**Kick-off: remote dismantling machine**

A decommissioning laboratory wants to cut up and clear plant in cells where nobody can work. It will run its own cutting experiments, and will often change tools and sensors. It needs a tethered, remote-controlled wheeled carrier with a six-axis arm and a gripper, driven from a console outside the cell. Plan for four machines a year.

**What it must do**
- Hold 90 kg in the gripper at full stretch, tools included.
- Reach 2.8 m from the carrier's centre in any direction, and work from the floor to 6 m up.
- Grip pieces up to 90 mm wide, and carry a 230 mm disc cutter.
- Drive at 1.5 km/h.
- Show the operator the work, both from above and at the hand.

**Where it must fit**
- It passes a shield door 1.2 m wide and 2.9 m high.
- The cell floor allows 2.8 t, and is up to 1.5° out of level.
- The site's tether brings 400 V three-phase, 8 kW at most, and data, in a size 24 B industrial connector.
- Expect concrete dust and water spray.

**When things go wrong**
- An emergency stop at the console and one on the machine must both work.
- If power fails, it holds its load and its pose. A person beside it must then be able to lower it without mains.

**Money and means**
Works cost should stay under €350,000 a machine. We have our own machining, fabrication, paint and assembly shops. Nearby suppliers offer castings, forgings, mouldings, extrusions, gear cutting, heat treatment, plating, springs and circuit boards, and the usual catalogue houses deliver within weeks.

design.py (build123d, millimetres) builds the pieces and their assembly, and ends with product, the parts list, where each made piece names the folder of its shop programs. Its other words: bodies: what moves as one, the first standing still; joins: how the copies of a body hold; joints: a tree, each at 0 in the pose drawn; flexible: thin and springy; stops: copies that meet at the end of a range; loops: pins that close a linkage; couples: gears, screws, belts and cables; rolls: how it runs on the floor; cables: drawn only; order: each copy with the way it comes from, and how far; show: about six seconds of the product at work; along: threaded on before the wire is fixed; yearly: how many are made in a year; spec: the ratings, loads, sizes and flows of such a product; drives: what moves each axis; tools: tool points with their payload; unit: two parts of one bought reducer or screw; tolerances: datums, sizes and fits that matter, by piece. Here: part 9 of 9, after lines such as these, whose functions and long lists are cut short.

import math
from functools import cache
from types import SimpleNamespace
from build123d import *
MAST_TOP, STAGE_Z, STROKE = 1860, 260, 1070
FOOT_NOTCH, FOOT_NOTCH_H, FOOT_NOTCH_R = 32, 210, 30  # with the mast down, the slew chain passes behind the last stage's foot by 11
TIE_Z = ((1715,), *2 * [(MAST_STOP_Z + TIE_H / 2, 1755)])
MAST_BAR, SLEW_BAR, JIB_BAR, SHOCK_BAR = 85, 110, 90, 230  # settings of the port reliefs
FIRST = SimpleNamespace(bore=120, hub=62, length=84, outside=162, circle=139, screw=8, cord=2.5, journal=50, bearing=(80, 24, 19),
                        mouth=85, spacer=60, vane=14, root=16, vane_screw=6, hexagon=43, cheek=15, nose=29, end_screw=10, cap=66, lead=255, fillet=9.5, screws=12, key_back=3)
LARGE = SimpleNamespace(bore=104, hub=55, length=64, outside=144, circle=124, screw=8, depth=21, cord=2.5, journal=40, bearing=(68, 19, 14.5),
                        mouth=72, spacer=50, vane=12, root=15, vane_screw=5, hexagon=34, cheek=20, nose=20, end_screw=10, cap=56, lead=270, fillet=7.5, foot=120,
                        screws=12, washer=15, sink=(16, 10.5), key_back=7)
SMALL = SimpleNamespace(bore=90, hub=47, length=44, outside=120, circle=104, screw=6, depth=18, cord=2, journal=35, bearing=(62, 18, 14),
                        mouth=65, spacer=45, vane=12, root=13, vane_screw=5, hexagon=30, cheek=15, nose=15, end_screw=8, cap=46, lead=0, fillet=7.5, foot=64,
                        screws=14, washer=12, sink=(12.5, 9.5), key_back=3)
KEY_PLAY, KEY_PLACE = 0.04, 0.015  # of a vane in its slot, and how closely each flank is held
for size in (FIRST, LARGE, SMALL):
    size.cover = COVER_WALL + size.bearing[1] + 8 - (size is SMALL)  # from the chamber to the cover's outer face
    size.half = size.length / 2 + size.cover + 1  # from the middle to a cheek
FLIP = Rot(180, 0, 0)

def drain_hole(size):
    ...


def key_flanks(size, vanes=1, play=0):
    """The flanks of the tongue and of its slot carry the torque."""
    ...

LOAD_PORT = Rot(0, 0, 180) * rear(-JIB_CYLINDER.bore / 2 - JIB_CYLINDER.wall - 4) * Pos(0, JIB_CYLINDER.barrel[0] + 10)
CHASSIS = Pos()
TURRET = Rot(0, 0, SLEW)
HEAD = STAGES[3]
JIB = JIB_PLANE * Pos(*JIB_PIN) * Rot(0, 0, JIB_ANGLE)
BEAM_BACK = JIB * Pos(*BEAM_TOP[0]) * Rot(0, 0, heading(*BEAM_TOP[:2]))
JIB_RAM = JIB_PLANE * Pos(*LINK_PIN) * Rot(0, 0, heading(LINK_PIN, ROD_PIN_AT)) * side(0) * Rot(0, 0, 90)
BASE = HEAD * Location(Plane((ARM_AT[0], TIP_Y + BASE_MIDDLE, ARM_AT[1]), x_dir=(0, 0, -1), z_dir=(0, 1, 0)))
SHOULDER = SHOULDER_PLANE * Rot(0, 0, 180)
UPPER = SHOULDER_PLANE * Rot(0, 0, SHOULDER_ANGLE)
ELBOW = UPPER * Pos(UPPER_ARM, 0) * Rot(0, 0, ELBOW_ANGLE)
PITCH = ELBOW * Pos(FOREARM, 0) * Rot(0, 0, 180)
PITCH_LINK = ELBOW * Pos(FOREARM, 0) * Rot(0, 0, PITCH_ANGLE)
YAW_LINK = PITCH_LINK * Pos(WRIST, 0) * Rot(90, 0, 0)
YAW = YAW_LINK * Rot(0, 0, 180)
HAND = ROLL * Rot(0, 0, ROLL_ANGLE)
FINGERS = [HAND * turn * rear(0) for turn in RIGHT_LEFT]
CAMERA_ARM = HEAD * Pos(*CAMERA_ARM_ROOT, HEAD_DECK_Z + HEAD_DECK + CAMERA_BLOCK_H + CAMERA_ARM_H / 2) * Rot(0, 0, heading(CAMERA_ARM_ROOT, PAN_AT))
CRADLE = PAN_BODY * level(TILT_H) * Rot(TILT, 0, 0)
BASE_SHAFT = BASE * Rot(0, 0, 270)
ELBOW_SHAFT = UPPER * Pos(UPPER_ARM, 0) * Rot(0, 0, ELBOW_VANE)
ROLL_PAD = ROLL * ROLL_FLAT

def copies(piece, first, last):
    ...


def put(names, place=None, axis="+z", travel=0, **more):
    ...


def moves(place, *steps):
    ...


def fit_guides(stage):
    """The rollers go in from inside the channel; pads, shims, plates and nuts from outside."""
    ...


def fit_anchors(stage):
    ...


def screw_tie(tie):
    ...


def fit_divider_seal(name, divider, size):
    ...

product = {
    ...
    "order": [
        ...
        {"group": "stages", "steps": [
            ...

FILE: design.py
                {"group": "upper stages", "steps": [
                    put(["Third stage right-1"]),
                    put(["Third stage left-1"], TURRET, "-x", 30),
                    put(copies("Third closer", 1, 2), TURRET, "-y", 220),
                    put(["Guide rail-3"], TURRET, "+x", 30),
                    put(["Guide rail-4"], TURRET, "-x", 30),
                    put([*copies("Anchor lug", 5, 6)], TURRET, "+y", 80),
                    put(["Sheave lug-1"], CHASSIS, "+z", 100),
                    put([*copies("Guide arm", 1, 2)], TURRET, "-x", 30),
                    *fit_guides(2),
                    *fit_anchors(2),
                    put(["Rear guide-1"], TURRET, "+y", 30),
                    put([*copies("Button screw M5x12", 1, 4)], TURRET, "+y", 20),
                    put(["Chain coupling-1"], TURRET, "+y", 60),
                    put([*copies("Screw M6x10", 1, 4)], TURRET, "-y", 20),
                    {"group": "head", "steps": [
                        put(["Last stage-1"]),
                        put(["Foot closer-1"], CHASSIS, "-z", FOOT_NOTCH_H + 10),
                        put([*copies("Anchor lug", 7, 8)], TURRET, "+y", 80),
                        put(["Stage cap-1"], CHASSIS, "+z", 20),
                        put([*copies("Head saddle", 1, 2)], CHASSIS, "+z", 130),
                        put(["Guide rail-5"], TURRET, "+x", 30),
                        put(["Guide rail-6"], TURRET, "-x", 30),
                        put(["Head tube-1"], CHASSIS, "+z", 160),
                        put(["Inner head plate-1"], TURRET, "+x", 120),
                        put(["Outer head plate-1"], TURRET, "+x", 20),
                        put(["Tube end plate-1"], TURRET, "-x", 20),
                        put(["Chain bracket-1"], TURRET, "+y", 30),
                        put([*copies("Deck post", 1, 2)], CHASSIS, "+z", 110),
                        put(["Bulkhead plate-1"], TURRET, "-y", 20),
                        put(["Head deck-1"], CHASSIS, "+z", 20),
                        put(["Camera block-1"], CHASSIS, "+z", 40),
                        put(["Camera arm-1"], CHASSIS, "+z", 90),
                        *fit_anchors(3),
                    ]},
                    put(["@head"], CHASSIS, "+z", 1750),
                    put(["Short tie-1"], path=moves(TURRET, ("+z", MAST_TOP + 25 - TIE_Z[2][0]), ("+x", 220))),
                    *screw_tie(3),
                    put(["Short tie-2"], path=moves(TURRET, ("+z", MAST_TOP + 25 - TIE_Z[2][1]), ("+x", 220))),
                    *screw_tie(4),
                ]},
                put(["@upper stages"], CHASSIS, "+z", 1750),
                put(["Middle tie-1"], path=moves(TURRET, ("+z", MAST_TOP + 25 - TIE_Z[1][0]), ("+x", 290))),
                *screw_tie(1),
                put(["Middle tie-2"], path=moves(TURRET, ("+z", MAST_TOP + 25 - TIE_Z[1][1]), ("+x", 290))),
                *screw_tie(2),
            ]},
        put(["@stages"], CHASSIS, "+z", 1750),
        put(["Ram pin-1"], TURRET, "-x", 100),
        put(["Small pin cap-1"], TURRET, "+x", 20),
        put(["Screw M8x20-3"], TURRET, "+x", 40),
        {"group": "left sheave 1", "steps": [
                put(["Sheave-1"]),
                put(["Sheave bush-1"], TURRET, "+x", 40),
            ]},
        put(["@left sheave 1"], TURRET, "-x", 160),
        {"group": "right sheave 1", "steps": [
                put(["Sheave-2"]),
                put(["Sheave bush-2"], TURRET, "+x", 40),
            ]},
        put(["@right sheave 1"], TURRET, "+x", 160),
        put(["Long axle-1"], TURRET, "-x", 160),
        put(["Small pin cap-2"], TURRET, "+x", 20),
        put(["Screw M8x20-4"], TURRET, "+x", 40),
        {"group": "left sheave 2", "steps": [
                put(["Sheave-3"]),
                put(["Sheave bush-3"], TURRET, "+x", 40),
            ]},
        put(["@left sheave 2"], TURRET, "-x", 160),
        {"group": "right sheave 2", "steps": [
                put(["Sheave-4"]),
                put(["Sheave bush-4"], TURRET, "+x", 40),
            ]},
        put(["@right sheave 2"], TURRET, "+x", 160),
        put(["Short axle-1"], TURRET, "-x", 90),
        put(["Small pin cap-3"], TURRET, "+x", 20),
        put(["Screw M8x20-5"], TURRET, "+x", 40),
        {"group": "head chain", "steps": [
                put(["Head chain-1"]),
                put([*copies("Chain pin", 73, 109)], TURRET, "-x", 10),
            ]},
        put(["@head chain"], path=moves(TURRET, ("-x", 3), ("+y", 46), ("-x", 250))),
        put([*copies("Screw M6x25", 3, 4)], TURRET, "-y", 40),
        put(["Oil filter-1"], CHASSIS, "-z", 20),
        put([*copies("Screw M8x20", 6, 7)], CHASSIS, "-z", 40),
        {"group": "motor cover", "steps": [
                put(["Motor cover-1"]),
                put(["Stop button-1"], CHASSIS, "+z", 30),
                put([*copies("Screw M5x12", 9, 10)], CHASSIS, "+z", 30),
                put([*copies("Lock nut M5", 1, 2)], CHASSIS, "-z", 20),
            ]},
        put(["@motor cover"], TURRET, "+x", 260),
        put([*copies("Screw M5x12", 5, 6)], TURRET, "+x", 30),
        put(["Pressure block-1"], TURRET, "+x", 80),
        put([*copies("Screw M5x50", 13, 16)], TURRET, "+x", 70),
        {"group": "turret valves", "steps": [
                put(["Manifold-2"]),
                put(["Port plug-5"], CHASSIS, "-z", 15),
            ]},
        put(["@turret valves"], TURRET, "-x", 70),
        put([*copies("Screw M8x55", 3, 4)], TURRET, "-x", 70),
        put(["Mast relief-1", "Slew relief-1", "Jib relief-1"], TURRET, "-x", 80),
        put([*copies("Large grommet", 3, 4)], CHASSIS, "+z", 30),
        {"group": "pack valves", "steps": [
                put(["Manifold-3"]),
                put(["Port plug-6"], CHASSIS, "+z", 15),
                put(["Port plug-7", "Port plug-9"], TURRET, "+y", 15),
                put(["Port plug-8", *copies("Port plug", 10, 12)], TURRET, "-y", 15),
            ]},
        put(["@pack valves"], TURRET, "-x", 70),
        put([*copies("Screw M8x55", 5, 6)], TURRET, "-x", 70),
        put([*copies("Valve", 4, 6)], TURRET, "-x", 80),
        put([*copies("Screw M5x50", 17, 28)], TURRET, "-x", 70),
        put(["Sensor box-1"], TURRET, "-x", 90),
        put([*copies("Screw M5x10", 1, 2)], TURRET, "-x", 30),
        put(["Cable tray-1"], TURRET, "-x", 40),
        put([*copies("Screw M5x10", 3, 4)], TURRET, "-x", 30),
        put(["Panel cover-1"], TURRET, "-x", 100),
        put([*copies("Screw M6x16", 4, 5)], CHASSIS, "-z", 30),
        put(["Junction box-1"], TURRET, "+y", 260),
        put([*copies("Screw M5x12", 7, 8)], TURRET, "-x", 30),
        put([*copies("Pale valve", 1, 3)], TURRET, "-x", 80),
        put([*copies("Screw M5x90", 1, 12)], TURRET, "-x", 110),
        put(["Oil tank-1"], TURRET, "-y", 120),
        put([*copies("Screw M10x20", 1, 2)], CHASSIS, "+z", 40),
        put(["Oil cooler-1"], TURRET, "+x", 150),
        put([*copies("Screw M6x12", 1, 2)], TURRET, "+x", 30),
        put(["Cooler cover-1"], TURRET, "+x", 90),
        put([*copies("Screw M5x10", 5, 6)], TURRET, "+y", 30),
        put(["Hand pump-1"], TURRET, "+x", 110),
        put([*copies("Screw M6x16", 6, 7)], TURRET, "+x", 30),
        put(["Draw wire sensor-1"], TURRET, "+y", 100),
        put([*copies("Screw M5x8", 1, 2)], TURRET, "+y", 20),
        put(["Front cover-1"], TURRET, "+y", 130),
        put([*copies("Screw M5x8", 3, 8)], TURRET, "+y", 20),
        {"group": "mast chain", "steps": [
                put(["Mast chain-1"]),
                put([*copies("Chain pin", 28, 72)], TURRET, "-x", 10),
            ]},
        put(["@mast chain"], TURRET, "+y", 200),
        put(["Front guide-1"], TURRET, "+y", 60),
        put([*copies("Screw M6x16", 8, 9)], TURRET, "-x", 30),
        put([*copies("Screw M6x10", 5, 6)], TURRET, "+y", 30),
        {"group": "cabinet", "steps": [
                put(["Cabinet floor-1"]),
                put(["Cabinet body-1"], CHASSIS, "+z", 30),
                put([*copies("Mounting boss", 1, 4)], TURRET, "-y", 30),
                put(["Mounting boss-5"], TURRET, "+y", 30),
                put(["Roof plate-1"], CHASSIS, "+z", 20),
                put([*copies("Cabinet lip", 1, 2)], TURRET, "-y", 10),
                put(["Cabinet roof-1"], CHASSIS, "+z", 10),
                put([*copies("Hinge pin half", 1, 2)], TURRET, "-y", 30),
                put([*copies("Large gland", 1, 3)], TURRET, "+y", 30),
                put([*copies("Large gland nut", 1, 2)], path=moves(TURRET, ("-y", 60), ("+x", 80), ("-y", 220))),
                put(["Large gland nut-3"], path=moves(TURRET, ("-y", 60), ("-x", 80), ("-y", 220))),
                put(["Cable duct-1"], path=moves(TURRET, ("+x", 160), ("-y", 260))),
                put(["Cable duct-2"], path=moves(TURRET, ("-x", 160), ("-y", 260))),
                put(["Earth bar-1"], path=moves(TURRET, ("+x", 160), ("-y", 260))),
                put(["Cabinet fan-1"], path=moves(TURRET, ("-x", 160), ("-y", 260))),
                put([*copies("Button screw M5x12", 5, 10)], TURRET, "-x", 20),
                put([*copies("Button screw M5x12", 11, 16)], TURRET, "+x", 20),
                put([*copies("Lock nut M5", 3, 8)], path=moves(TURRET, ("+x", 160), ("-y", 300))),
                put([*copies("Lock nut M5", 9, 10)], path=moves(TURRET, ("-x", 160), ("-y", 300))),
                put(["Bar post-1"], CHASSIS, "+z", 30),
                put([*copies("Screw M8x25", 1, 4)], path=moves(TURRET, ("-z", 70), ("-y", 300))),
            ]},
        put(["@cabinet"], TURRET, "-y", 300),
        put([*copies("Screw M10x20", 3, 6)], path=moves(TURRET, ("+z", 70), ("-y", 300))),
        {"group": "switchgear", "steps": [
                put(["Mounting plate-1"]),
                put([*copies("DIN rail", 1, 3)], TURRET, "-y", 20),
                put([*copies("Screw M5x12", 11, 17)], TURRET, "-y", 30),
                put([*copies("Lock nut M5", 11, 17)], TURRET, "+y", 20),
                put(["Motor breaker-1"], TURRET, "-y", 20),
                put([*copies("Contactor", 1, 2)], TURRET, "-y", 20),
                put([*copies("Circuit breaker", 1, 2)], TURRET, "-y", 20),
                put(["Output breaker-1"], TURRET, "-y", 20),
                put(["Power supply-1"], TURRET, "-y", 20),
                put(["Safety relay-1"], TURRET, "-y", 20),
                put(["Carrier controller-1"], TURRET, "-y", 20),
                put(["Video link-1"], TURRET, "-y", 20),
                put([*copies("Terminal row", 1, 2)], TURRET, "-y", 20),
                put([*copies("Board spacer", 1, 12)], TURRET, "-y", 30),
                put([*copies("Valve driver board", 1, 3)], TURRET, "-y", 20),
                put([*copies("Screw M3x6", 1, 12)], TURRET, "-y", 20),
            ]},
        put(["@switchgear"], TURRET, "-y", 260),
        put([*copies("Screw M8x16", 1, 4)], TURRET, "-y", 30),
        {"group": "door", "steps": [
                put(["Cabinet door-1"]),
                put(["Door gasket-1"], TURRET, "+y", 30),
                put([*copies("Legend plate", 1, 8)], TURRET, "-y", 10),
                put([*copies("Hinge socket half", 1, 2)], TURRET, "+y", 20),
                put(["Mounting boss-6"], TURRET, "+y", 30),
                put(["Screw M8x16-5"], TURRET, "+y", 30),
                put([*copies("Lamp lens", 1, 5)], TURRET, "-y", 70),
                put(["Main switch-1"], TURRET, "-y", 90),
                put([*copies("Panel nut", 1, 6)], TURRET, "+y", 50),
                put(["Tether inlet-1"], TURRET, "-y", 20),
                put([*copies("Screw M4x8", 1, 4)], TURRET, "+y", 20),
            ]},
        put(["@door"], CHASSIS, "+z", 40),
        put(["Door lock-1"], TURRET, "-y", 70),
        put(["Tether bar-1"], TURRET, "-x", 20),
        put([*copies("Screw M8x25", 5, 8)], TURRET, "-x", 40),
        put(["Hanger eye-1"], TURRET, "-x", 70),
        put([*copies("Bulkhead union", 1, 4)], TURRET, "-y", 60),
        put([*copies("Bulkhead nut", 1, 4)], path=moves(HEAD, ("+y", 20), ("+z", 24), ("+y", 55), ("-x", 480))),
        put(["Large grommet-5"], CHASSIS, "+z", 30),
        put(["Head socket box-1"], TURRET, "-y", 80),
        put([*copies("Screw M5x20", 1, 2)], CHASSIS, "+z", 40),
        put(["Head box-1"], CHASSIS, "+z", 90),
        put([*copies("Screw M5x12", 18, 19)], CHASSIS, "+z", 30),
        {"group": "head hood", "steps": [
                put(["Head hood-1"]),
                put(["Head hood end-1"], TURRET, "-x", 10),
                put(["Head hood end-2"], TURRET, "+x", 10),
                put(["Small gland-1"], TURRET, "-x", 30),
                put(["Small gland-2"], TURRET, "+x", 30),
                put(["Small gland nut-1"], TURRET, "+x", 20),
                put(["Small gland nut-2"], TURRET, "-x", 20),
            ]},
        put(["@head hood"], CHASSIS, "+z", 160),
        put([*copies("Screw M5x12", 20, 21)], TURRET, "-y", 30),
        put([*copies("Screw M5x12", 22, 23)], TURRET, "+y", 30),
        {"group": "camera", "steps": [
                put(["Pan base-1", "Pan body-1", "Tilt cradle-1"]),
                put(["Camera-1"], CRADLE, "+z", 30),
                put([*copies("Screw M6x16", 10, 11)], CRADLE, "-z", 30),
                put(["Lamp-1"], CRADLE, "+z", 30),
                put([*copies("Screw M5x12", 24, 25)], CRADLE, "+z", 30),
            ]},
        put(["@camera"], CHASSIS, "+z", 60),
        put(["Lock nut M12-9"], path=moves(CAMERA_ARM, ("-z", 20), ("+x", 120))),
        {"group": "beam", "steps": [
                put(["Beam side-1"]),
                put(["Top flange-1"], TURRET, "+x", 80),
                put(["Bottom flange-1"], TURRET, "+x", 80),
                put(["Beam side-2"], TURRET, "+x", 20),
                put([*copies("Beam boss", 1, 2)], TURRET, "+x", 90),
                put([*copies("Vessel saddle", 1, 2)], BEAM_BACK, "+y", 30),
                put(["Bush-5", "Bush-7"], TURRET, "+x", 40),
                put(["Bush-6", "Bush-8"], TURRET, "-x", 40),
                put(["Tilt sensor-1"], TURRET, "-x", 20),
                put([*copies("Screw M5x8", 9, 10)], TURRET, "-x", 20),
            ]},
        put(["@beam"], JIB, "+x", 150),
        put(["Jib pin-1"], TURRET, "+x", 120),
        put(["Pin cap-3"], TURRET, "-x", 20),
        put(["Screw M8x20-8"], TURRET, "-x", 40),
        put(["Jib barrel-1", "Jib rod-1"], JIB, "-y", 150),
        put(["Load sensor-1"], JIB_RAM * LOAD_PORT, "+z", 20),
        put(["Rod pin-1"], TURRET, "+x", 90),
        put(["Pin cap-4"], TURRET, "-x", 20),
        put(["Screw M8x20-9"], TURRET, "-x", 40),
        {"group": "tip frame", "steps": [
                put(["Tip plate-1"]),
                put([*copies("Tip cheek", 1, 2)], TURRET, "-y", 40),
                put(["Tip shelf-1"], CHASSIS, "+z", 20),
                {"group": "tip valves", "steps": [
                    put(["Manifold-4"]),
                    put(["Port plug-13", "Port plug-15"], CHASSIS, "+z", 15),
                    put(["Port plug-14"], CHASSIS, "-z", 15),
                ]},
                put(["@tip valves"], TURRET, "-y", 70),
                put([*copies("Screw M8x55", 7, 8)], TURRET, "-y", 70),
                put(["Lock valve-1"], TURRET, "-y", 60),
                put([*copies("Valve", 7, 9)], TURRET, "-y", 80),
                put([*copies("Screw M5x50", 29, 36)], TURRET, "-y", 70),
                put([*copies("Screw M5x90", 13, 16)], TURRET, "-y", 110),
                put(["Tip socket box-1"], TURRET, "-y", 130),
                put([*copies("Screw M5x12", 26, 27)], TURRET, "-y", 30),
            ]},
        put(["@tip frame"], TURRET, "+y", 250),
        put(["Jib pin-2"], TURRET, "+x", 120),
        put(["Pin cap-5"], TURRET, "-x", 20),
        put(["Screw M8x20-10"], TURRET, "-x", 40),
        {"group": "right link", "steps": [
                put(["Lower link-1"]),
                put([*copies("Link bush", 1, 2)], TURRET, "+x", 30),
            ]},
        put(["@right link"], JIB, "-y", 150),
        {"group": "left link", "steps": [
                put(["Lower link-2"]),
                put([*copies("Link bush", 3, 4)], TURRET, "+x", 30),
            ]},
        put(["@left link"], JIB, "-y", 150),
        put(["Link pin-1"], TURRET, "+x", 160),
        put(["Pin cap-6"], TURRET, "-x", 20),
        put(["Screw M8x20-11"], TURRET, "-x", 40),
        put(["Link pin-2"], TURRET, "+x", 160),
        put(["Pin cap-7"], TURRET, "-x", 20),
        put(["Screw M8x20-12"], TURRET, "-x", 40),
        put(["Vessel-1"], BEAM_BACK, "+y", 220),
        put([*copies("Vessel strap", 1, 2)], BEAM_BACK, "+y", 120),
        put([*copies("Screw M8x30", 1, 4)], BEAM_BACK, "+y", 50),
        put([*copies("Small grommet", 1, 2)], CHASSIS, "+z", 30),
        put(["Arm controller-1"], CHASSIS, "+z", 30),
        put([*copies("Screw M5x12", 28, 29)], CHASSIS, "+z", 30),
        put([*copies("Board spacer", 13, 20)], CHASSIS, "+z", 30),
        put([*copies("Valve driver board", 4, 5)], CHASSIS, "+z", 20),
        put([*copies("Screw M3x6", 13, 20)], CHASSIS, "+z", 20),
        {"group": "tip box", "steps": [
                put(["Tip box-1"]),
                put(["Tip box side-1"], TURRET, "+y", 10),
                put(["Tip box side-2"], TURRET, "-y", 10),
            ]},
        put(["@tip box"], CHASSIS, "+z", 380),
        put([*copies("Screw M5x12", 30, 32)], TURRET, "-y", 30),
        put([*copies("Screw M5x12", 33, 35)], TURRET, "+y", 30),
        put([*copies("Dowel 8x24", 1, 2)], TURRET, "+y", 30),
        {"group": "arm base", "steps": [
                put(["First housing-1"]),
                fit_divider_seal("First divider seal-1", BASE * Rot(0, 0, 90), FIRST),
                {"group": "first rotor", "steps": [
                    put(["First shaft-1"]),
                    put(["First vane-1"], TURRET, "+x", 30),
                    put([*copies("Screw M6x40", 1, 2)], TURRET, "+x", 60),
                    put(["First vane seal-1"], BASE_SHAFT, "+x", 40),
                ]},
                put(["@first rotor"], TURRET, "+y", 166),
                put(["First O-ring-1"], TURRET, "+y", 83),
                put(["First O-ring-2"], TURRET, "-y", 83),
                {"group": "first cover 1", "steps": [
                    put(["First cover-1"]),
                    put(["First oil seal-1"], TURRET, "-y", 20),
                    put(["First hub seal-1"], TURRET, "-y", 20),
                    put(["Vent plug-1"], BASE * drain_hole(FIRST), "+z", 15),
                ]},
                put(["@first cover 1"], TURRET, "+y", 83),
                put([*copies("Dowel 8x24", 19, 20)], TURRET, "+y", 60),
                put(["First bearing cup-1", "First bearing cone-1"], TURRET, "+y", 30),
                {"group": "first cover 2", "steps": [
                    put(["First cover-2"]),
                    put(["First oil seal-2"], TURRET, "+y", 20),
                    put(["First hub seal-2"], TURRET, "+y", 20),
                    put(["Vent plug-2"], BASE * FLIP * drain_hole(FIRST), "+z", 15),
                ]},
                put(["@first cover 2"], TURRET, "-y", 83),
                put([*copies("Dowel 8x24", 21, 22)], TURRET, "-y", 60),
                put(["First bearing cup-2", "First bearing cone-2"], TURRET, "-y", 30),
                put(["First spacer-1"], TURRET, "+y", 50),
                put(["First grease seal-1"], TURRET, "+y", 50),
                put(["First resolver rotor-1", "First resolver stator-1"], TURRET, "-y", 40),
                put(["Servo valve-1"], TURRET, "-x", 50),
                put([*copies("Screw M5x35", 1, 4)], TURRET, "-x", 50),
                put(["Pressure sensor-1"], CHASSIS, "+z", 12),
                put(["Pressure sensor-2"], CHASSIS, "-z", 12),
                {"group": "yoke", "steps": [
                    put(["Shoulder yoke-1"]),
                    put(["Bearing shim-1"], TURRET, "-y", 40),
                    put(["Base bearing inner ring-1", "Base bearing outer ring-1"], TURRET, "-y", 40),
                    put([*copies("Screw M8x35", 1, 12)], TURRET, "-y", 50),
                ]},
                put(["@yoke"], TURRET, "+y", 60),
                {"group": "base flange", "steps": [put(["Base flange-1"]), put(["Collar seal-1"], TURRET, "+y", 20)]},
                put(["@base flange"], TURRET, "-y", 40),
                put([*copies("Screw M8x200", 1, 12)], TURRET, "-y", 220),
                put(["Shaft collar-1"], TURRET, "-y", 30),
                put(["Shim ring M10-1"], TURRET, "+y", 70),
                put(["Shim ring M10-2"], TURRET, "-y", 70),
                put(["First shaft cap-1"], TURRET, "+y", 70),
                put(["First shaft cap-2"], TURRET, "-y", 70),
                put(["Screw M10x25-3"], TURRET, "+y", 70),
                put(["Screw M10x25-4"], TURRET, "-y", 70),
            ]},
        put(["@arm base"], TURRET, "+y", 60),
        put([*copies("Washer M12", 1, 2)], path=moves(BASE, ("+z", 40), ("-y", 150))),
        put([*copies("Bolt M12x35", 1, 2)], path=moves(BASE, ("+z", 40), ("-y", 150))),
        put([*copies("Washer M12", 3, 4)], path=moves(BASE, ("+z", 40), ("+y", 150))),
        put([*copies("Bolt M12x35", 3, 4)], path=moves(BASE, ("+z", 40), ("+y", 150))),
        {"group": "shoulder", "steps": [
                put(["Shoulder housing-1"]),
                fit_divider_seal("Large divider seal-1", SHOULDER * Rot(0, 0, 90), LARGE),
                fit_divider_seal("Large divider seal-2", SHOULDER * Rot(0, 0, 270), LARGE),
                {"group": "shoulder rotor", "steps": [
                    put(["Shoulder shaft-1"]),
                    put(["Large vane-1"], UPPER, "+x", 30),
                    put([*copies("Screw M5x35", 5, 6)], UPPER, "+x", 60),
                    put(["Large vane-2"], UPPER, "-x", 30),
                    put([*copies("Screw M5x35", 7, 8)], UPPER, "-x", 60),
                    put(["Large vane seal-1"], UPPER, "+x", 40),
                    put(["Large vane seal-2"], UPPER, "-x", 40),
                ]},
                put(["@shoulder rotor"], TURRET, "+x", 144),
                put(["Large O-ring-1"], TURRET, "+x", 72),
                put(["Large O-ring-2"], TURRET, "-x", 72),
                {"group": "shoulder cover 1", "steps": [
                    put(["Large cover-1"]),
                    put(["Large oil seal-1"], TURRET, "-x", 20),
                    put(["Large hub seal-1"], TURRET, "-x", 20),
                    put(["Vent plug-3"], SHOULDER * drain_hole(LARGE), "+z", 15),
                ]},
                put(["@shoulder cover 1"], TURRET, "+x", 72),
                put(["Large bearing cup-3", "Large bearing cone-3"], TURRET, "+x", 30),
                {"group": "shoulder cover 2", "steps": [
                    put(["Large cover-2"]),
                    put(["Large oil seal-2"], TURRET, "+x", 20),
                    put(["Large hub seal-2"], TURRET, "+x", 20),
                    put(["Vent plug-4"], SHOULDER * FLIP * drain_hole(LARGE), "+z", 15),
                ]},
                put(["@shoulder cover 2"], TURRET, "-x", 72),
                put(["Large bearing cup-4", "Large bearing cone-4"], TURRET, "-x", 30),
                put([*copies("Washer screw M8x40", 1, 12)], TURRET, "+x", 60),
                put([*copies("Washer screw M8x40", 13, 24)], TURRET, "-x", 60),
                put(["Large spacer-1"], TURRET, "+x", 50),
                put(["Large grease seal-3"], TURRET, "+x", 50),
                put(["Large resolver rotor-1", "Large resolver stator-1"], TURRET, "-x", 40),
                put(["Large dust seal-1"], TURRET, "-x", 40),
                put(["Servo valve-2"], CHASSIS, "-z", 50),
                put([*copies("Screw M5x35", 9, 12)], CHASSIS, "-z", 50),
                put(["Pressure sensor-3"], TURRET, "+y", 12),
                put(["Pressure sensor-4"], TURRET, "-y", 12),
            ]},
        put(["@shoulder"], TURRET, "+y", 80),
        put([*copies("Screw M8x30", 5, 8)], CHASSIS, "+z", 50),
        put([*copies("Screw M8x30", 9, 12)], CHASSIS, "-z", 50),
        put(copies("Dowel 16x30", 1, 2), SHOULDER, "-y", 40),
        put(copies("Dowel 16x30", 3, 4), SHOULDER, "+y", 40),
        put(["Upper arm cheek-1"], TURRET, "-x", 30),
        put(["Upper arm web-1"], TURRET, "+x", 60),
        {"group": "elbow", "steps": [
                put(["Elbow housing-1"]),
                fit_divider_seal("Large divider seal-3", ELBOW * Rot(0, 0, 90), LARGE),
                {"group": "elbow rotor", "steps": [
                    put(["Elbow shaft-1"]),
                    put(["Large vane-3"], ELBOW_SHAFT, "+x", 30),
                    put([*copies("Screw M5x35", 13, 14)], ELBOW_SHAFT, "+x", 60),
                    put(["Large vane seal-3"], ELBOW_SHAFT, "+x", 40),
                ]},
                put(["@elbow rotor"], TURRET, "+x", 144),
                put(["Large O-ring-3"], TURRET, "+x", 72),
                put(["Large O-ring-4"], TURRET, "-x", 72),
                {"group": "elbow cover 1", "steps": [
                    put(["Large cover-3"]),
                    put(["Large oil seal-3"], TURRET, "-x", 20),
                    put(["Large hub seal-3"], TURRET, "-x", 20),
                    put(["Vent plug-5"], ELBOW * drain_hole(LARGE), "+z", 15),
                ]},
                put(["@elbow cover 1"], TURRET, "+x", 72),
                put(["Large bearing cup-5", "Large bearing cone-5"], TURRET, "+x", 30),
                {"group": "elbow cover 2", "steps": [
                    put(["Large cover-4"]),
                    put(["Large oil seal-4"], TURRET, "+x", 20),
                    put(["Large hub seal-4"], TURRET, "+x", 20),
                    put(["Vent plug-6"], ELBOW * FLIP * drain_hole(LARGE), "+z", 15),
                ]},
                put(["@elbow cover 2"], TURRET, "-x", 72),
                put(["Large bearing cup-6", "Large bearing cone-6"], TURRET, "-x", 30),
                put([*copies("Washer screw M8x40", 25, 36)], TURRET, "+x", 60),
                put([*copies("Washer screw M8x40", 37, 48)], TURRET, "-x", 60),
                put(["Large spacer-2"], TURRET, "+x", 50),
                put(["Large grease seal-4"], TURRET, "+x", 50),
                put(["Large resolver rotor-2", "Large resolver stator-2"], TURRET, "-x", 40),
                put(["Large dust seal-2"], TURRET, "-x", 40),
                put(["Servo valve-3"], ELBOW, "+y", 50),
                put([*copies("Screw M5x35", 15, 18)], ELBOW, "+y", 50),
                put(["Pressure sensor-5"], ELBOW, "-x", 12),
                put(["Pressure sensor-6"], ELBOW, "+x", 12),
            ]},
        put(["@elbow"], TURRET, "+x", 60),
        put(["Upper arm cheek-2"], TURRET, "+x", 30),
        put([*copies("Screw M8x35", 13, 18)], TURRET, "+x", 50),
        put([*copies("Screw M8x35", 19, 24)], TURRET, "-x", 50),
        put(["Shim ring M10-3"], TURRET, "+x", 10),
        put(["Shim ring M10-4"], TURRET, "-x", 10),
        put(["Large shaft cap-1"], TURRET, "+x", 20),
        put(["Large shaft cap-2"], TURRET, "-x", 20),
        put(["Screw M10x25-5"], TURRET, "+x", 50),
        put(["Screw M10x25-6"], TURRET, "-x", 50),
        put(["Shim ring M10-5"], TURRET, "+x", 10),
        put(["Shim ring M10-6"], TURRET, "-x", 10),
        put(["Large shaft cap-3"], TURRET, "+x", 20),
        put(["Large shaft cap-4"], TURRET, "-x", 20),
        put(["Screw M10x25-7"], TURRET, "+x", 50),
        put(["Screw M10x25-8"], TURRET, "-x", 50),
        put(["Forearm-1"], ELBOW, "+x", 80),
        put([*copies("Screw M8x25", 9, 12)], ELBOW, "-y", 40),
        put([*copies("Screw M8x25", 13, 16)], ELBOW, "+y", 40),
        put(copies("Dowel 16x30", 5, 6), ELBOW, "-y", 40),
        put(copies("Dowel 16x30", 7, 8), ELBOW, "+y", 40),
        {"group": "pitch", "steps": [
                put(["Wrist housing-1"]),
                fit_divider_seal("Small divider seal-1", PITCH, SMALL),
                {"group": "pitch rotor", "steps": [
                    put(["Wrist shaft-1"]),
                    put(["Small vane-1"], PITCH_LINK, "+x", 30),
                    put([*copies("Screw M5x30", 1, 2)], PITCH_LINK, "+x", 50),
                    put(["Small vane seal-1"], PITCH_LINK, "+x", 40),
                ]},
                put(["@pitch rotor"], TURRET, "+x", 116),
                put(["Small O-ring-1"], TURRET, "+x", 58),
                put(["Small O-ring-2"], TURRET, "-x", 58),
                {"group": "pitch cover 1", "steps": [
                    put(["Small cover-1"]),
                    put(["Small oil seal-1"], TURRET, "-x", 20),
                    put(["Small hub seal-1"], TURRET, "-x", 20),
                    put(["Vent plug-7"], PITCH * drain_hole(SMALL), "+z", 15),
                ]},
                put(["@pitch cover 1"], TURRET, "+x", 58),
                put(["Wrist bearing cup-1", "Wrist bearing cone-1"], TURRET, "+x", 30),
                {"group": "pitch cover 2", "steps": [
                    put(["Small cover-2"]),
                    put(["Small oil seal-2"], TURRET, "+x", 20),
                    put(["Small hub seal-2"], TURRET, "+x", 20),
                    put(["Vent plug-8"], PITCH * FLIP * drain_hole(SMALL), "+z", 15),
                ]},
                put(["@pitch cover 2"], TURRET, "-x", 58),
                put(["Wrist bearing cup-2", "Wrist bearing cone-2"], TURRET, "-x", 30),
                put([*copies("Washer screw M6x35", 1, 14)], TURRET, "+x", 50),
                put([*copies("Washer screw M6x35", 15, 28)], TURRET, "-x", 50),
                put(["Small spacer-1"], TURRET, "+x", 50),
                put(["Small grease seal-1"], TURRET, "+x", 50),
                put(["Small resolver rotor-1", "Small resolver stator-1"], TURRET, "-x", 40),
                put(["Small dust seal-1"], TURRET, "-x", 40),
                put(["Servo valve-4"], ELBOW, "-x", 50),
                put([*copies("Screw M5x35", 19, 22)], ELBOW, "-x", 50),
                put(["Pressure sensor-7"], ELBOW, "-y", 12),
                put(["Pressure sensor-8"], ELBOW, "+y", 12),
            ]},
        put(["@pitch"], ELBOW, "+x", 100),
        put([*copies("Screw M6x20", 1, 4)], ELBOW, "+y", 40),
        put([*copies("Screw M6x20", 5, 8)], ELBOW, "-y", 40),
        put([*copies("Dowel 8x24", 3, 4)], PITCH, "-y", 40),
        put([*copies("Dowel 8x24", 5, 6)], PITCH, "+y", 40),
        put(["Forearm cover-1"], TURRET, "+x", 10),
        put(["Forearm cover-2"], TURRET, "-x", 10),
        put([*copies("Screw M4x10", 1, 6)], TURRET, "+x", 20),
        put([*copies("Screw M4x10", 7, 12)], TURRET, "-x", 20),
        put(["Forearm box-1"], ELBOW, "+y", 60),
        put([*copies("Screw M5x12", 36, 37)], ELBOW, "+y", 30),
        put(["Wrist cheek-1"], TURRET, "+x", 30),
        put(["Wrist cheek-2"], TURRET, "-x", 30),
        put(["Shim ring M8-1"], TURRET, "+x", 10),
        put(["Shim ring M8-2"], TURRET, "-x", 10),
        put(["Small shaft cap-1"], TURRET, "+x", 20),
        put(["Small shaft cap-2"], TURRET, "-x", 20),
        put(["Screw M8x20-13"], TURRET, "+x", 40),
        put(["Screw M8x20-14"], TURRET, "-x", 40),
        {"group": "yaw", "steps": [
                put(["Wrist housing-2"]),
                fit_divider_seal("Small divider seal-2", YAW, SMALL),
                {"group": "yaw rotor", "steps": [
                    put(["Wrist shaft-2"]),
                    put(["Small vane-2"], PITCH_LINK, "+x", 30),
                    put([*copies("Screw M5x30", 3, 4)], PITCH_LINK, "+x", 50),
                    put(["Small vane seal-2"], YAW_LINK, "+x", 40),
                ]},
                put(["@yaw rotor"], PITCH_LINK, "-y", 116),
                put(["Small O-ring-3"], PITCH_LINK, "-y", 58),
                put(["Small O-ring-4"], PITCH_LINK, "+y", 58),
                {"group": "yaw cover 1", "steps": [
                    put(["Small cover-3"]),
                    put(["Small oil seal-3"], PITCH_LINK, "+y", 20),
                    put(["Small hub seal-3"], PITCH_LINK, "+y", 20),
                    put(["Vent plug-9"], YAW * drain_hole(SMALL), "+z", 15),
                ]},
                put(["@yaw cover 1"], PITCH_LINK, "-y", 58),
                put(["Wrist bearing cup-3", "Wrist bearing cone-3"], PITCH_LINK, "-y", 30),
                {"group": "yaw cover 2", "steps": [
                    put(["Small cover-4"]),
                    put(["Small oil seal-4"], PITCH_LINK, "-y", 20),
                    put(["Small hub seal-4"], PITCH_LINK, "-y", 20),
                    put(["Vent plug-10"], YAW * FLIP * drain_hole(SMALL), "+z", 15),
                ]},
                put(["@yaw cover 2"], PITCH_LINK, "+y", 58),
                put(["Wrist bearing cup-4", "Wrist bearing cone-4"], PITCH_LINK, "+y", 30),
                put([*copies("Washer screw M6x35", 29, 42)], PITCH_LINK, "-y", 50),
                put([*copies("Washer screw M6x35", 43, 56)], PITCH_LINK, "+y", 50),
                put(["Small spacer-2"], PITCH_LINK, "-y", 50),
                put(["Small grease seal-2"], PITCH_LINK, "-y", 50),
                put(["Small resolver rotor-2", "Small resolver stator-2"], PITCH_LINK, "+y", 40),
                put(["Small dust seal-2"], PITCH_LINK, "+y", 40),
                put(["Servo valve-5"], PITCH_LINK, "-x", 50),
                put([*copies("Screw M5x35", 23, 26)], PITCH_LINK, "-x", 50),
                put(["Pressure sensor-9"], TURRET, "-x", 12),
                put(["Pressure sensor-10"], TURRET, "+x", 12),
            ]},
        put(["@yaw"], PITCH_LINK, "+x", 120),
        put([*copies("Screw M6x25", 5, 8)], TURRET, "+x", 40),
        put([*copies("Screw M6x25", 9, 12)], TURRET, "-x", 40),
        put([*copies("Dowel 8x24", 7, 8)], PITCH_LINK, "+z", 40),
        put([*copies("Dowel 8x24", 9, 10)], PITCH_LINK, "-z", 40),
        {"group": "wrist camera", "steps": [
                put(["Wrist bar-1"]),
                put(["Wrist camera-1"], TURRET, "-x", 50),
                put([*copies("Screw M5x16", 3, 4)], TURRET, "+x", 30),
            ]},
        put(["@wrist camera"], TURRET, "-x", 40),
        put([*copies("Screw M5x20", 3, 4)], TURRET, "-x", 40),
        put(["Wrist cheek-3"], PITCH_LINK, "-y", 30),
        put(["Wrist cheek-4"], PITCH_LINK, "+y", 30),
        put(["Shim ring M8-3"], PITCH_LINK, "-y", 10),
        put(["Shim ring M8-4"], PITCH_LINK, "+y", 10),
        put(["Small shaft cap-3"], PITCH_LINK, "-y", 20),
        put(["Small shaft cap-4"], PITCH_LINK, "+y", 20),
        put(["Screw M8x20-15"], PITCH_LINK, "-y", 40),
        put(["Screw M8x20-16"], PITCH_LINK, "+y", 40),
        {"group": "roll", "steps": [
                put(["Roll housing-1"]),
                put(["Roll motor-1", "Roll motor shaft-1"], PITCH_LINK, "-x", 60),
                put(copies("Screw M5x20", 5, 8), PITCH_LINK, "+x", 40),
                put(["Roll resolver rotor-1", "Roll resolver stator-1"], PITCH_LINK, "+x", 40),
                put(["Servo valve-6"], ROLL_PAD, "+z", 30),
                put(copies("Screw M5x35", 27, 30), ROLL_PAD, "+z", 50),
                put(["Pressure sensor-11"], ROLL_PAD, "+x", 20),
                put(["Pressure sensor-12"], ROLL_PAD, "-x", 20),
                put(["Roll bearing outer ring-1", "Roll bearing inner ring-1"], PITCH_LINK, "+x", 30),
                put([*copies("Screw M4x16", 1, 8)], PITCH_LINK, "+x", 30),
                {"group": "roll flange", "steps": [put(["Roll flange-1"]), put(copies("Dowel 6x16", 1, 2), HAND, "+z", 20)]},
                put(["@roll flange"], PITCH_LINK, "+x", 30),
                put([*copies("Screw M4x16", 9, 16)], PITCH_LINK, "+x", 30),
            ]},
        put(["@roll"], PITCH_LINK, "+x", 80),
        put([*copies("Screw M6x25", 13, 16)], PITCH_LINK, "-y", 40),
        put([*copies("Screw M6x25", 17, 20)], PITCH_LINK, "+y", 40),
        put([*copies("Dowel 8x24", 11, 12)], YAW_LINK, "+z", 40),
        put([*copies("Dowel 8x24", 13, 14)], YAW_LINK, "-z", 40),
        {"group": "hand", "steps": [
                put(["Hand cylinder-1"]),
                put([*copies("Hand nose", 1, 2)], PITCH_LINK, "+x", 50),
                put(["Hand rod seal-1"], PITCH_LINK, "-x", 50),
                {"group": "piston", "steps": [
                    put(["Hand piston-1"]),
                    put(["Piston O-ring-1"], PITCH_LINK, "-x", 15),
                    put(["Back-up ring-1"], HAND, "+z", 55),
                    put(["Back-up ring-2"], HAND, "-z", 15),
                ]},
                put(["@piston"], PITCH_LINK, "-x", 80),
                put(["Hand O-ring-1"], PITCH_LINK, "-x", 10),
                {"group": "drive plate", "steps": [
                    put(["Drive plate-1"]),
                    put([*copies("Drive pin", 1, 2)], HAND, "-y", 40),
                ]},
                put(["@drive plate"], PITCH_LINK, "+x", 40),
                put(["Screw M6x30-1"], PITCH_LINK, "+x", 50),
            ]},
        put(["@hand"], PITCH_LINK, "+x", 40),
        put([*copies("Screw M6x55", 1, 4)], PITCH_LINK, "+x", 70),
        {"group": "right inner link", "steps": [
                put(["Inner finger link-1"]),
                put([*copies("Finger pin", 1, 2)], HAND, "-y", 40),
            ]},
        put(["@right inner link"], HAND, "+y", 40),
        {"group": "right outer link", "steps": [
                put(["Outer finger link-1"]),
                put([*copies("Finger pin", 3, 4)], HAND, "-y", 40),
            ]},
        put(["@right outer link"], HAND, "+y", 40),
        {"group": "right jaw", "steps": [put(["Jaw-1"]), put(["Jaw insert-1"], FINGERS[0], "-x", 20), put([*copies("Screw M4x12", 1, 2)], FINGERS[0], "-x", 25)]},
        put(["@right jaw"], HAND, "-y", 40),
        put(["Inner finger link-2"], HAND, "-y", 20),
        put(["Outer finger link-2"], HAND, "-y", 20),
        {"group": "left inner link", "steps": [
                put(["Inner finger link-3"]),
                put([*copies("Finger pin", 5, 6)], HAND, "+y", 40),
            ]},
        put(["@left inner link"], HAND, "-y", 40),
        {"group": "left outer link", "steps": [
                put(["Outer finger link-3"]),
                put([*copies("Finger pin", 7, 8)], HAND, "+y", 40),
            ]},
        put(["@left outer link"], HAND, "-y", 40),
        {"group": "left jaw", "steps": [put(["Jaw-2"]), put(["Jaw insert-2"], FINGERS[1], "-x", 20), put([*copies("Screw M4x12", 3, 4)], FINGERS[1], "-x", 25)]},
        put(["@left jaw"], HAND, "+y", 40),
        put(["Inner finger link-4"], HAND, "+y", 20),
        put(["Outer finger link-4"], HAND, "+y", 20),
        put([*copies("Dowel 8x24", 15, 16)], HAND, "-y", 30),
        put([*copies("Dowel 8x24", 17, 18)], HAND, "+y", 30),
        {"group": "tool frame", "steps": [
                put(["Tool frame-1"]),
                put(["Tool leg-1"], HAND, "-y", 20),
                put(["Tool arm-1"], HAND, "-y", 20),
                put([*copies("Screw M8x25", 17, 20)], HAND, "+y", 40),
                put([*copies("Contact pad", 1, 2)], HAND, "-y", 100),
                put([*copies("Screw M8x30", 13, 14)], HAND, "+y", 50),
            ]},
        put(["@tool frame"], HAND, "+y", 60),
        put([*copies("Screw M8x25", 21, 24)], HAND, "+y", 40),
        {"group": "cutter", "steps": [
                put(["Cutter motor-1", "Cutter guard-1"]),
                put(["Cutter plate-1"], HAND, "+y", 20),
                put([*copies("Screw M6x25", 21, 22)], HAND, "+y", 40),
            ]},
        put(["@cutter"], HAND, "-y", 150),
        put([*copies("Screw M8x25", 25, 28)], HAND, "-y", 40),
    ],
    "show": [
        {"move": {"roll": 400, "pan": -25}, "seconds": 1},
        {"move": {"steering": 20, "slew": 25, "mast": 100, "jib": 25, "tilt": -12}, "seconds": 1.3},
        {"move": {"arm base": 20, "shoulder": -25, "elbow": 55, "wrist pitch": 25, "grip": 8}, "seconds": 1.2},
        {"move": {"wrist yaw": 30, "wrist roll": -90, "grip": -6}, "seconds": 1},
        {"move": {"steering": 0, "slew": 0, "mast": 0, "jib": 0, "arm base": 0, "shoulder": 0, "elbow": 0, "wrist pitch": 0, "wrist yaw": 0, "wrist roll": 0, "pan": 0, "tilt": 0}, "seconds": 1.5},
    ],
    "tolerances": {
        "together": [  # each link is screwed up first; then its dowels' holes are reamed through both pieces, and the pair is marked
            ["Shoulder yoke", "Shoulder housing"], ["Forearm", "Elbow housing"], ["Forearm", "Wrist housing"], ["Wrist cheek", "Wrist housing"], ["Wrist cheek", "Roll housing"],
            ["First cover", "First housing"],
        ],
        "First shaft": key_flanks(FIRST, 1, KEY_PLAY), "First vane": key_flanks(FIRST),
        "Shoulder shaft": key_flanks(LARGE, 2, KEY_PLAY), "Elbow shaft": key_flanks(LARGE, 1, KEY_PLAY), "Large vane": key_flanks(LARGE),
        "Wrist shaft": key_flanks(SMALL, 1, KEY_PLAY), "Small vane": key_flanks(SMALL),
    },
    "spec": {
        "grams": 2440000, "volts": 400, "watts": 8000,
        "loads": [*[{"in": name, "bar": SHOCK_BAR} for name in ("First housing-1", "Shoulder housing-1", "Elbow housing-1", *copies("Wrist housing", 1, 2))], {"in": "Hand cylinder-1", "bar": 210}],
    },
}
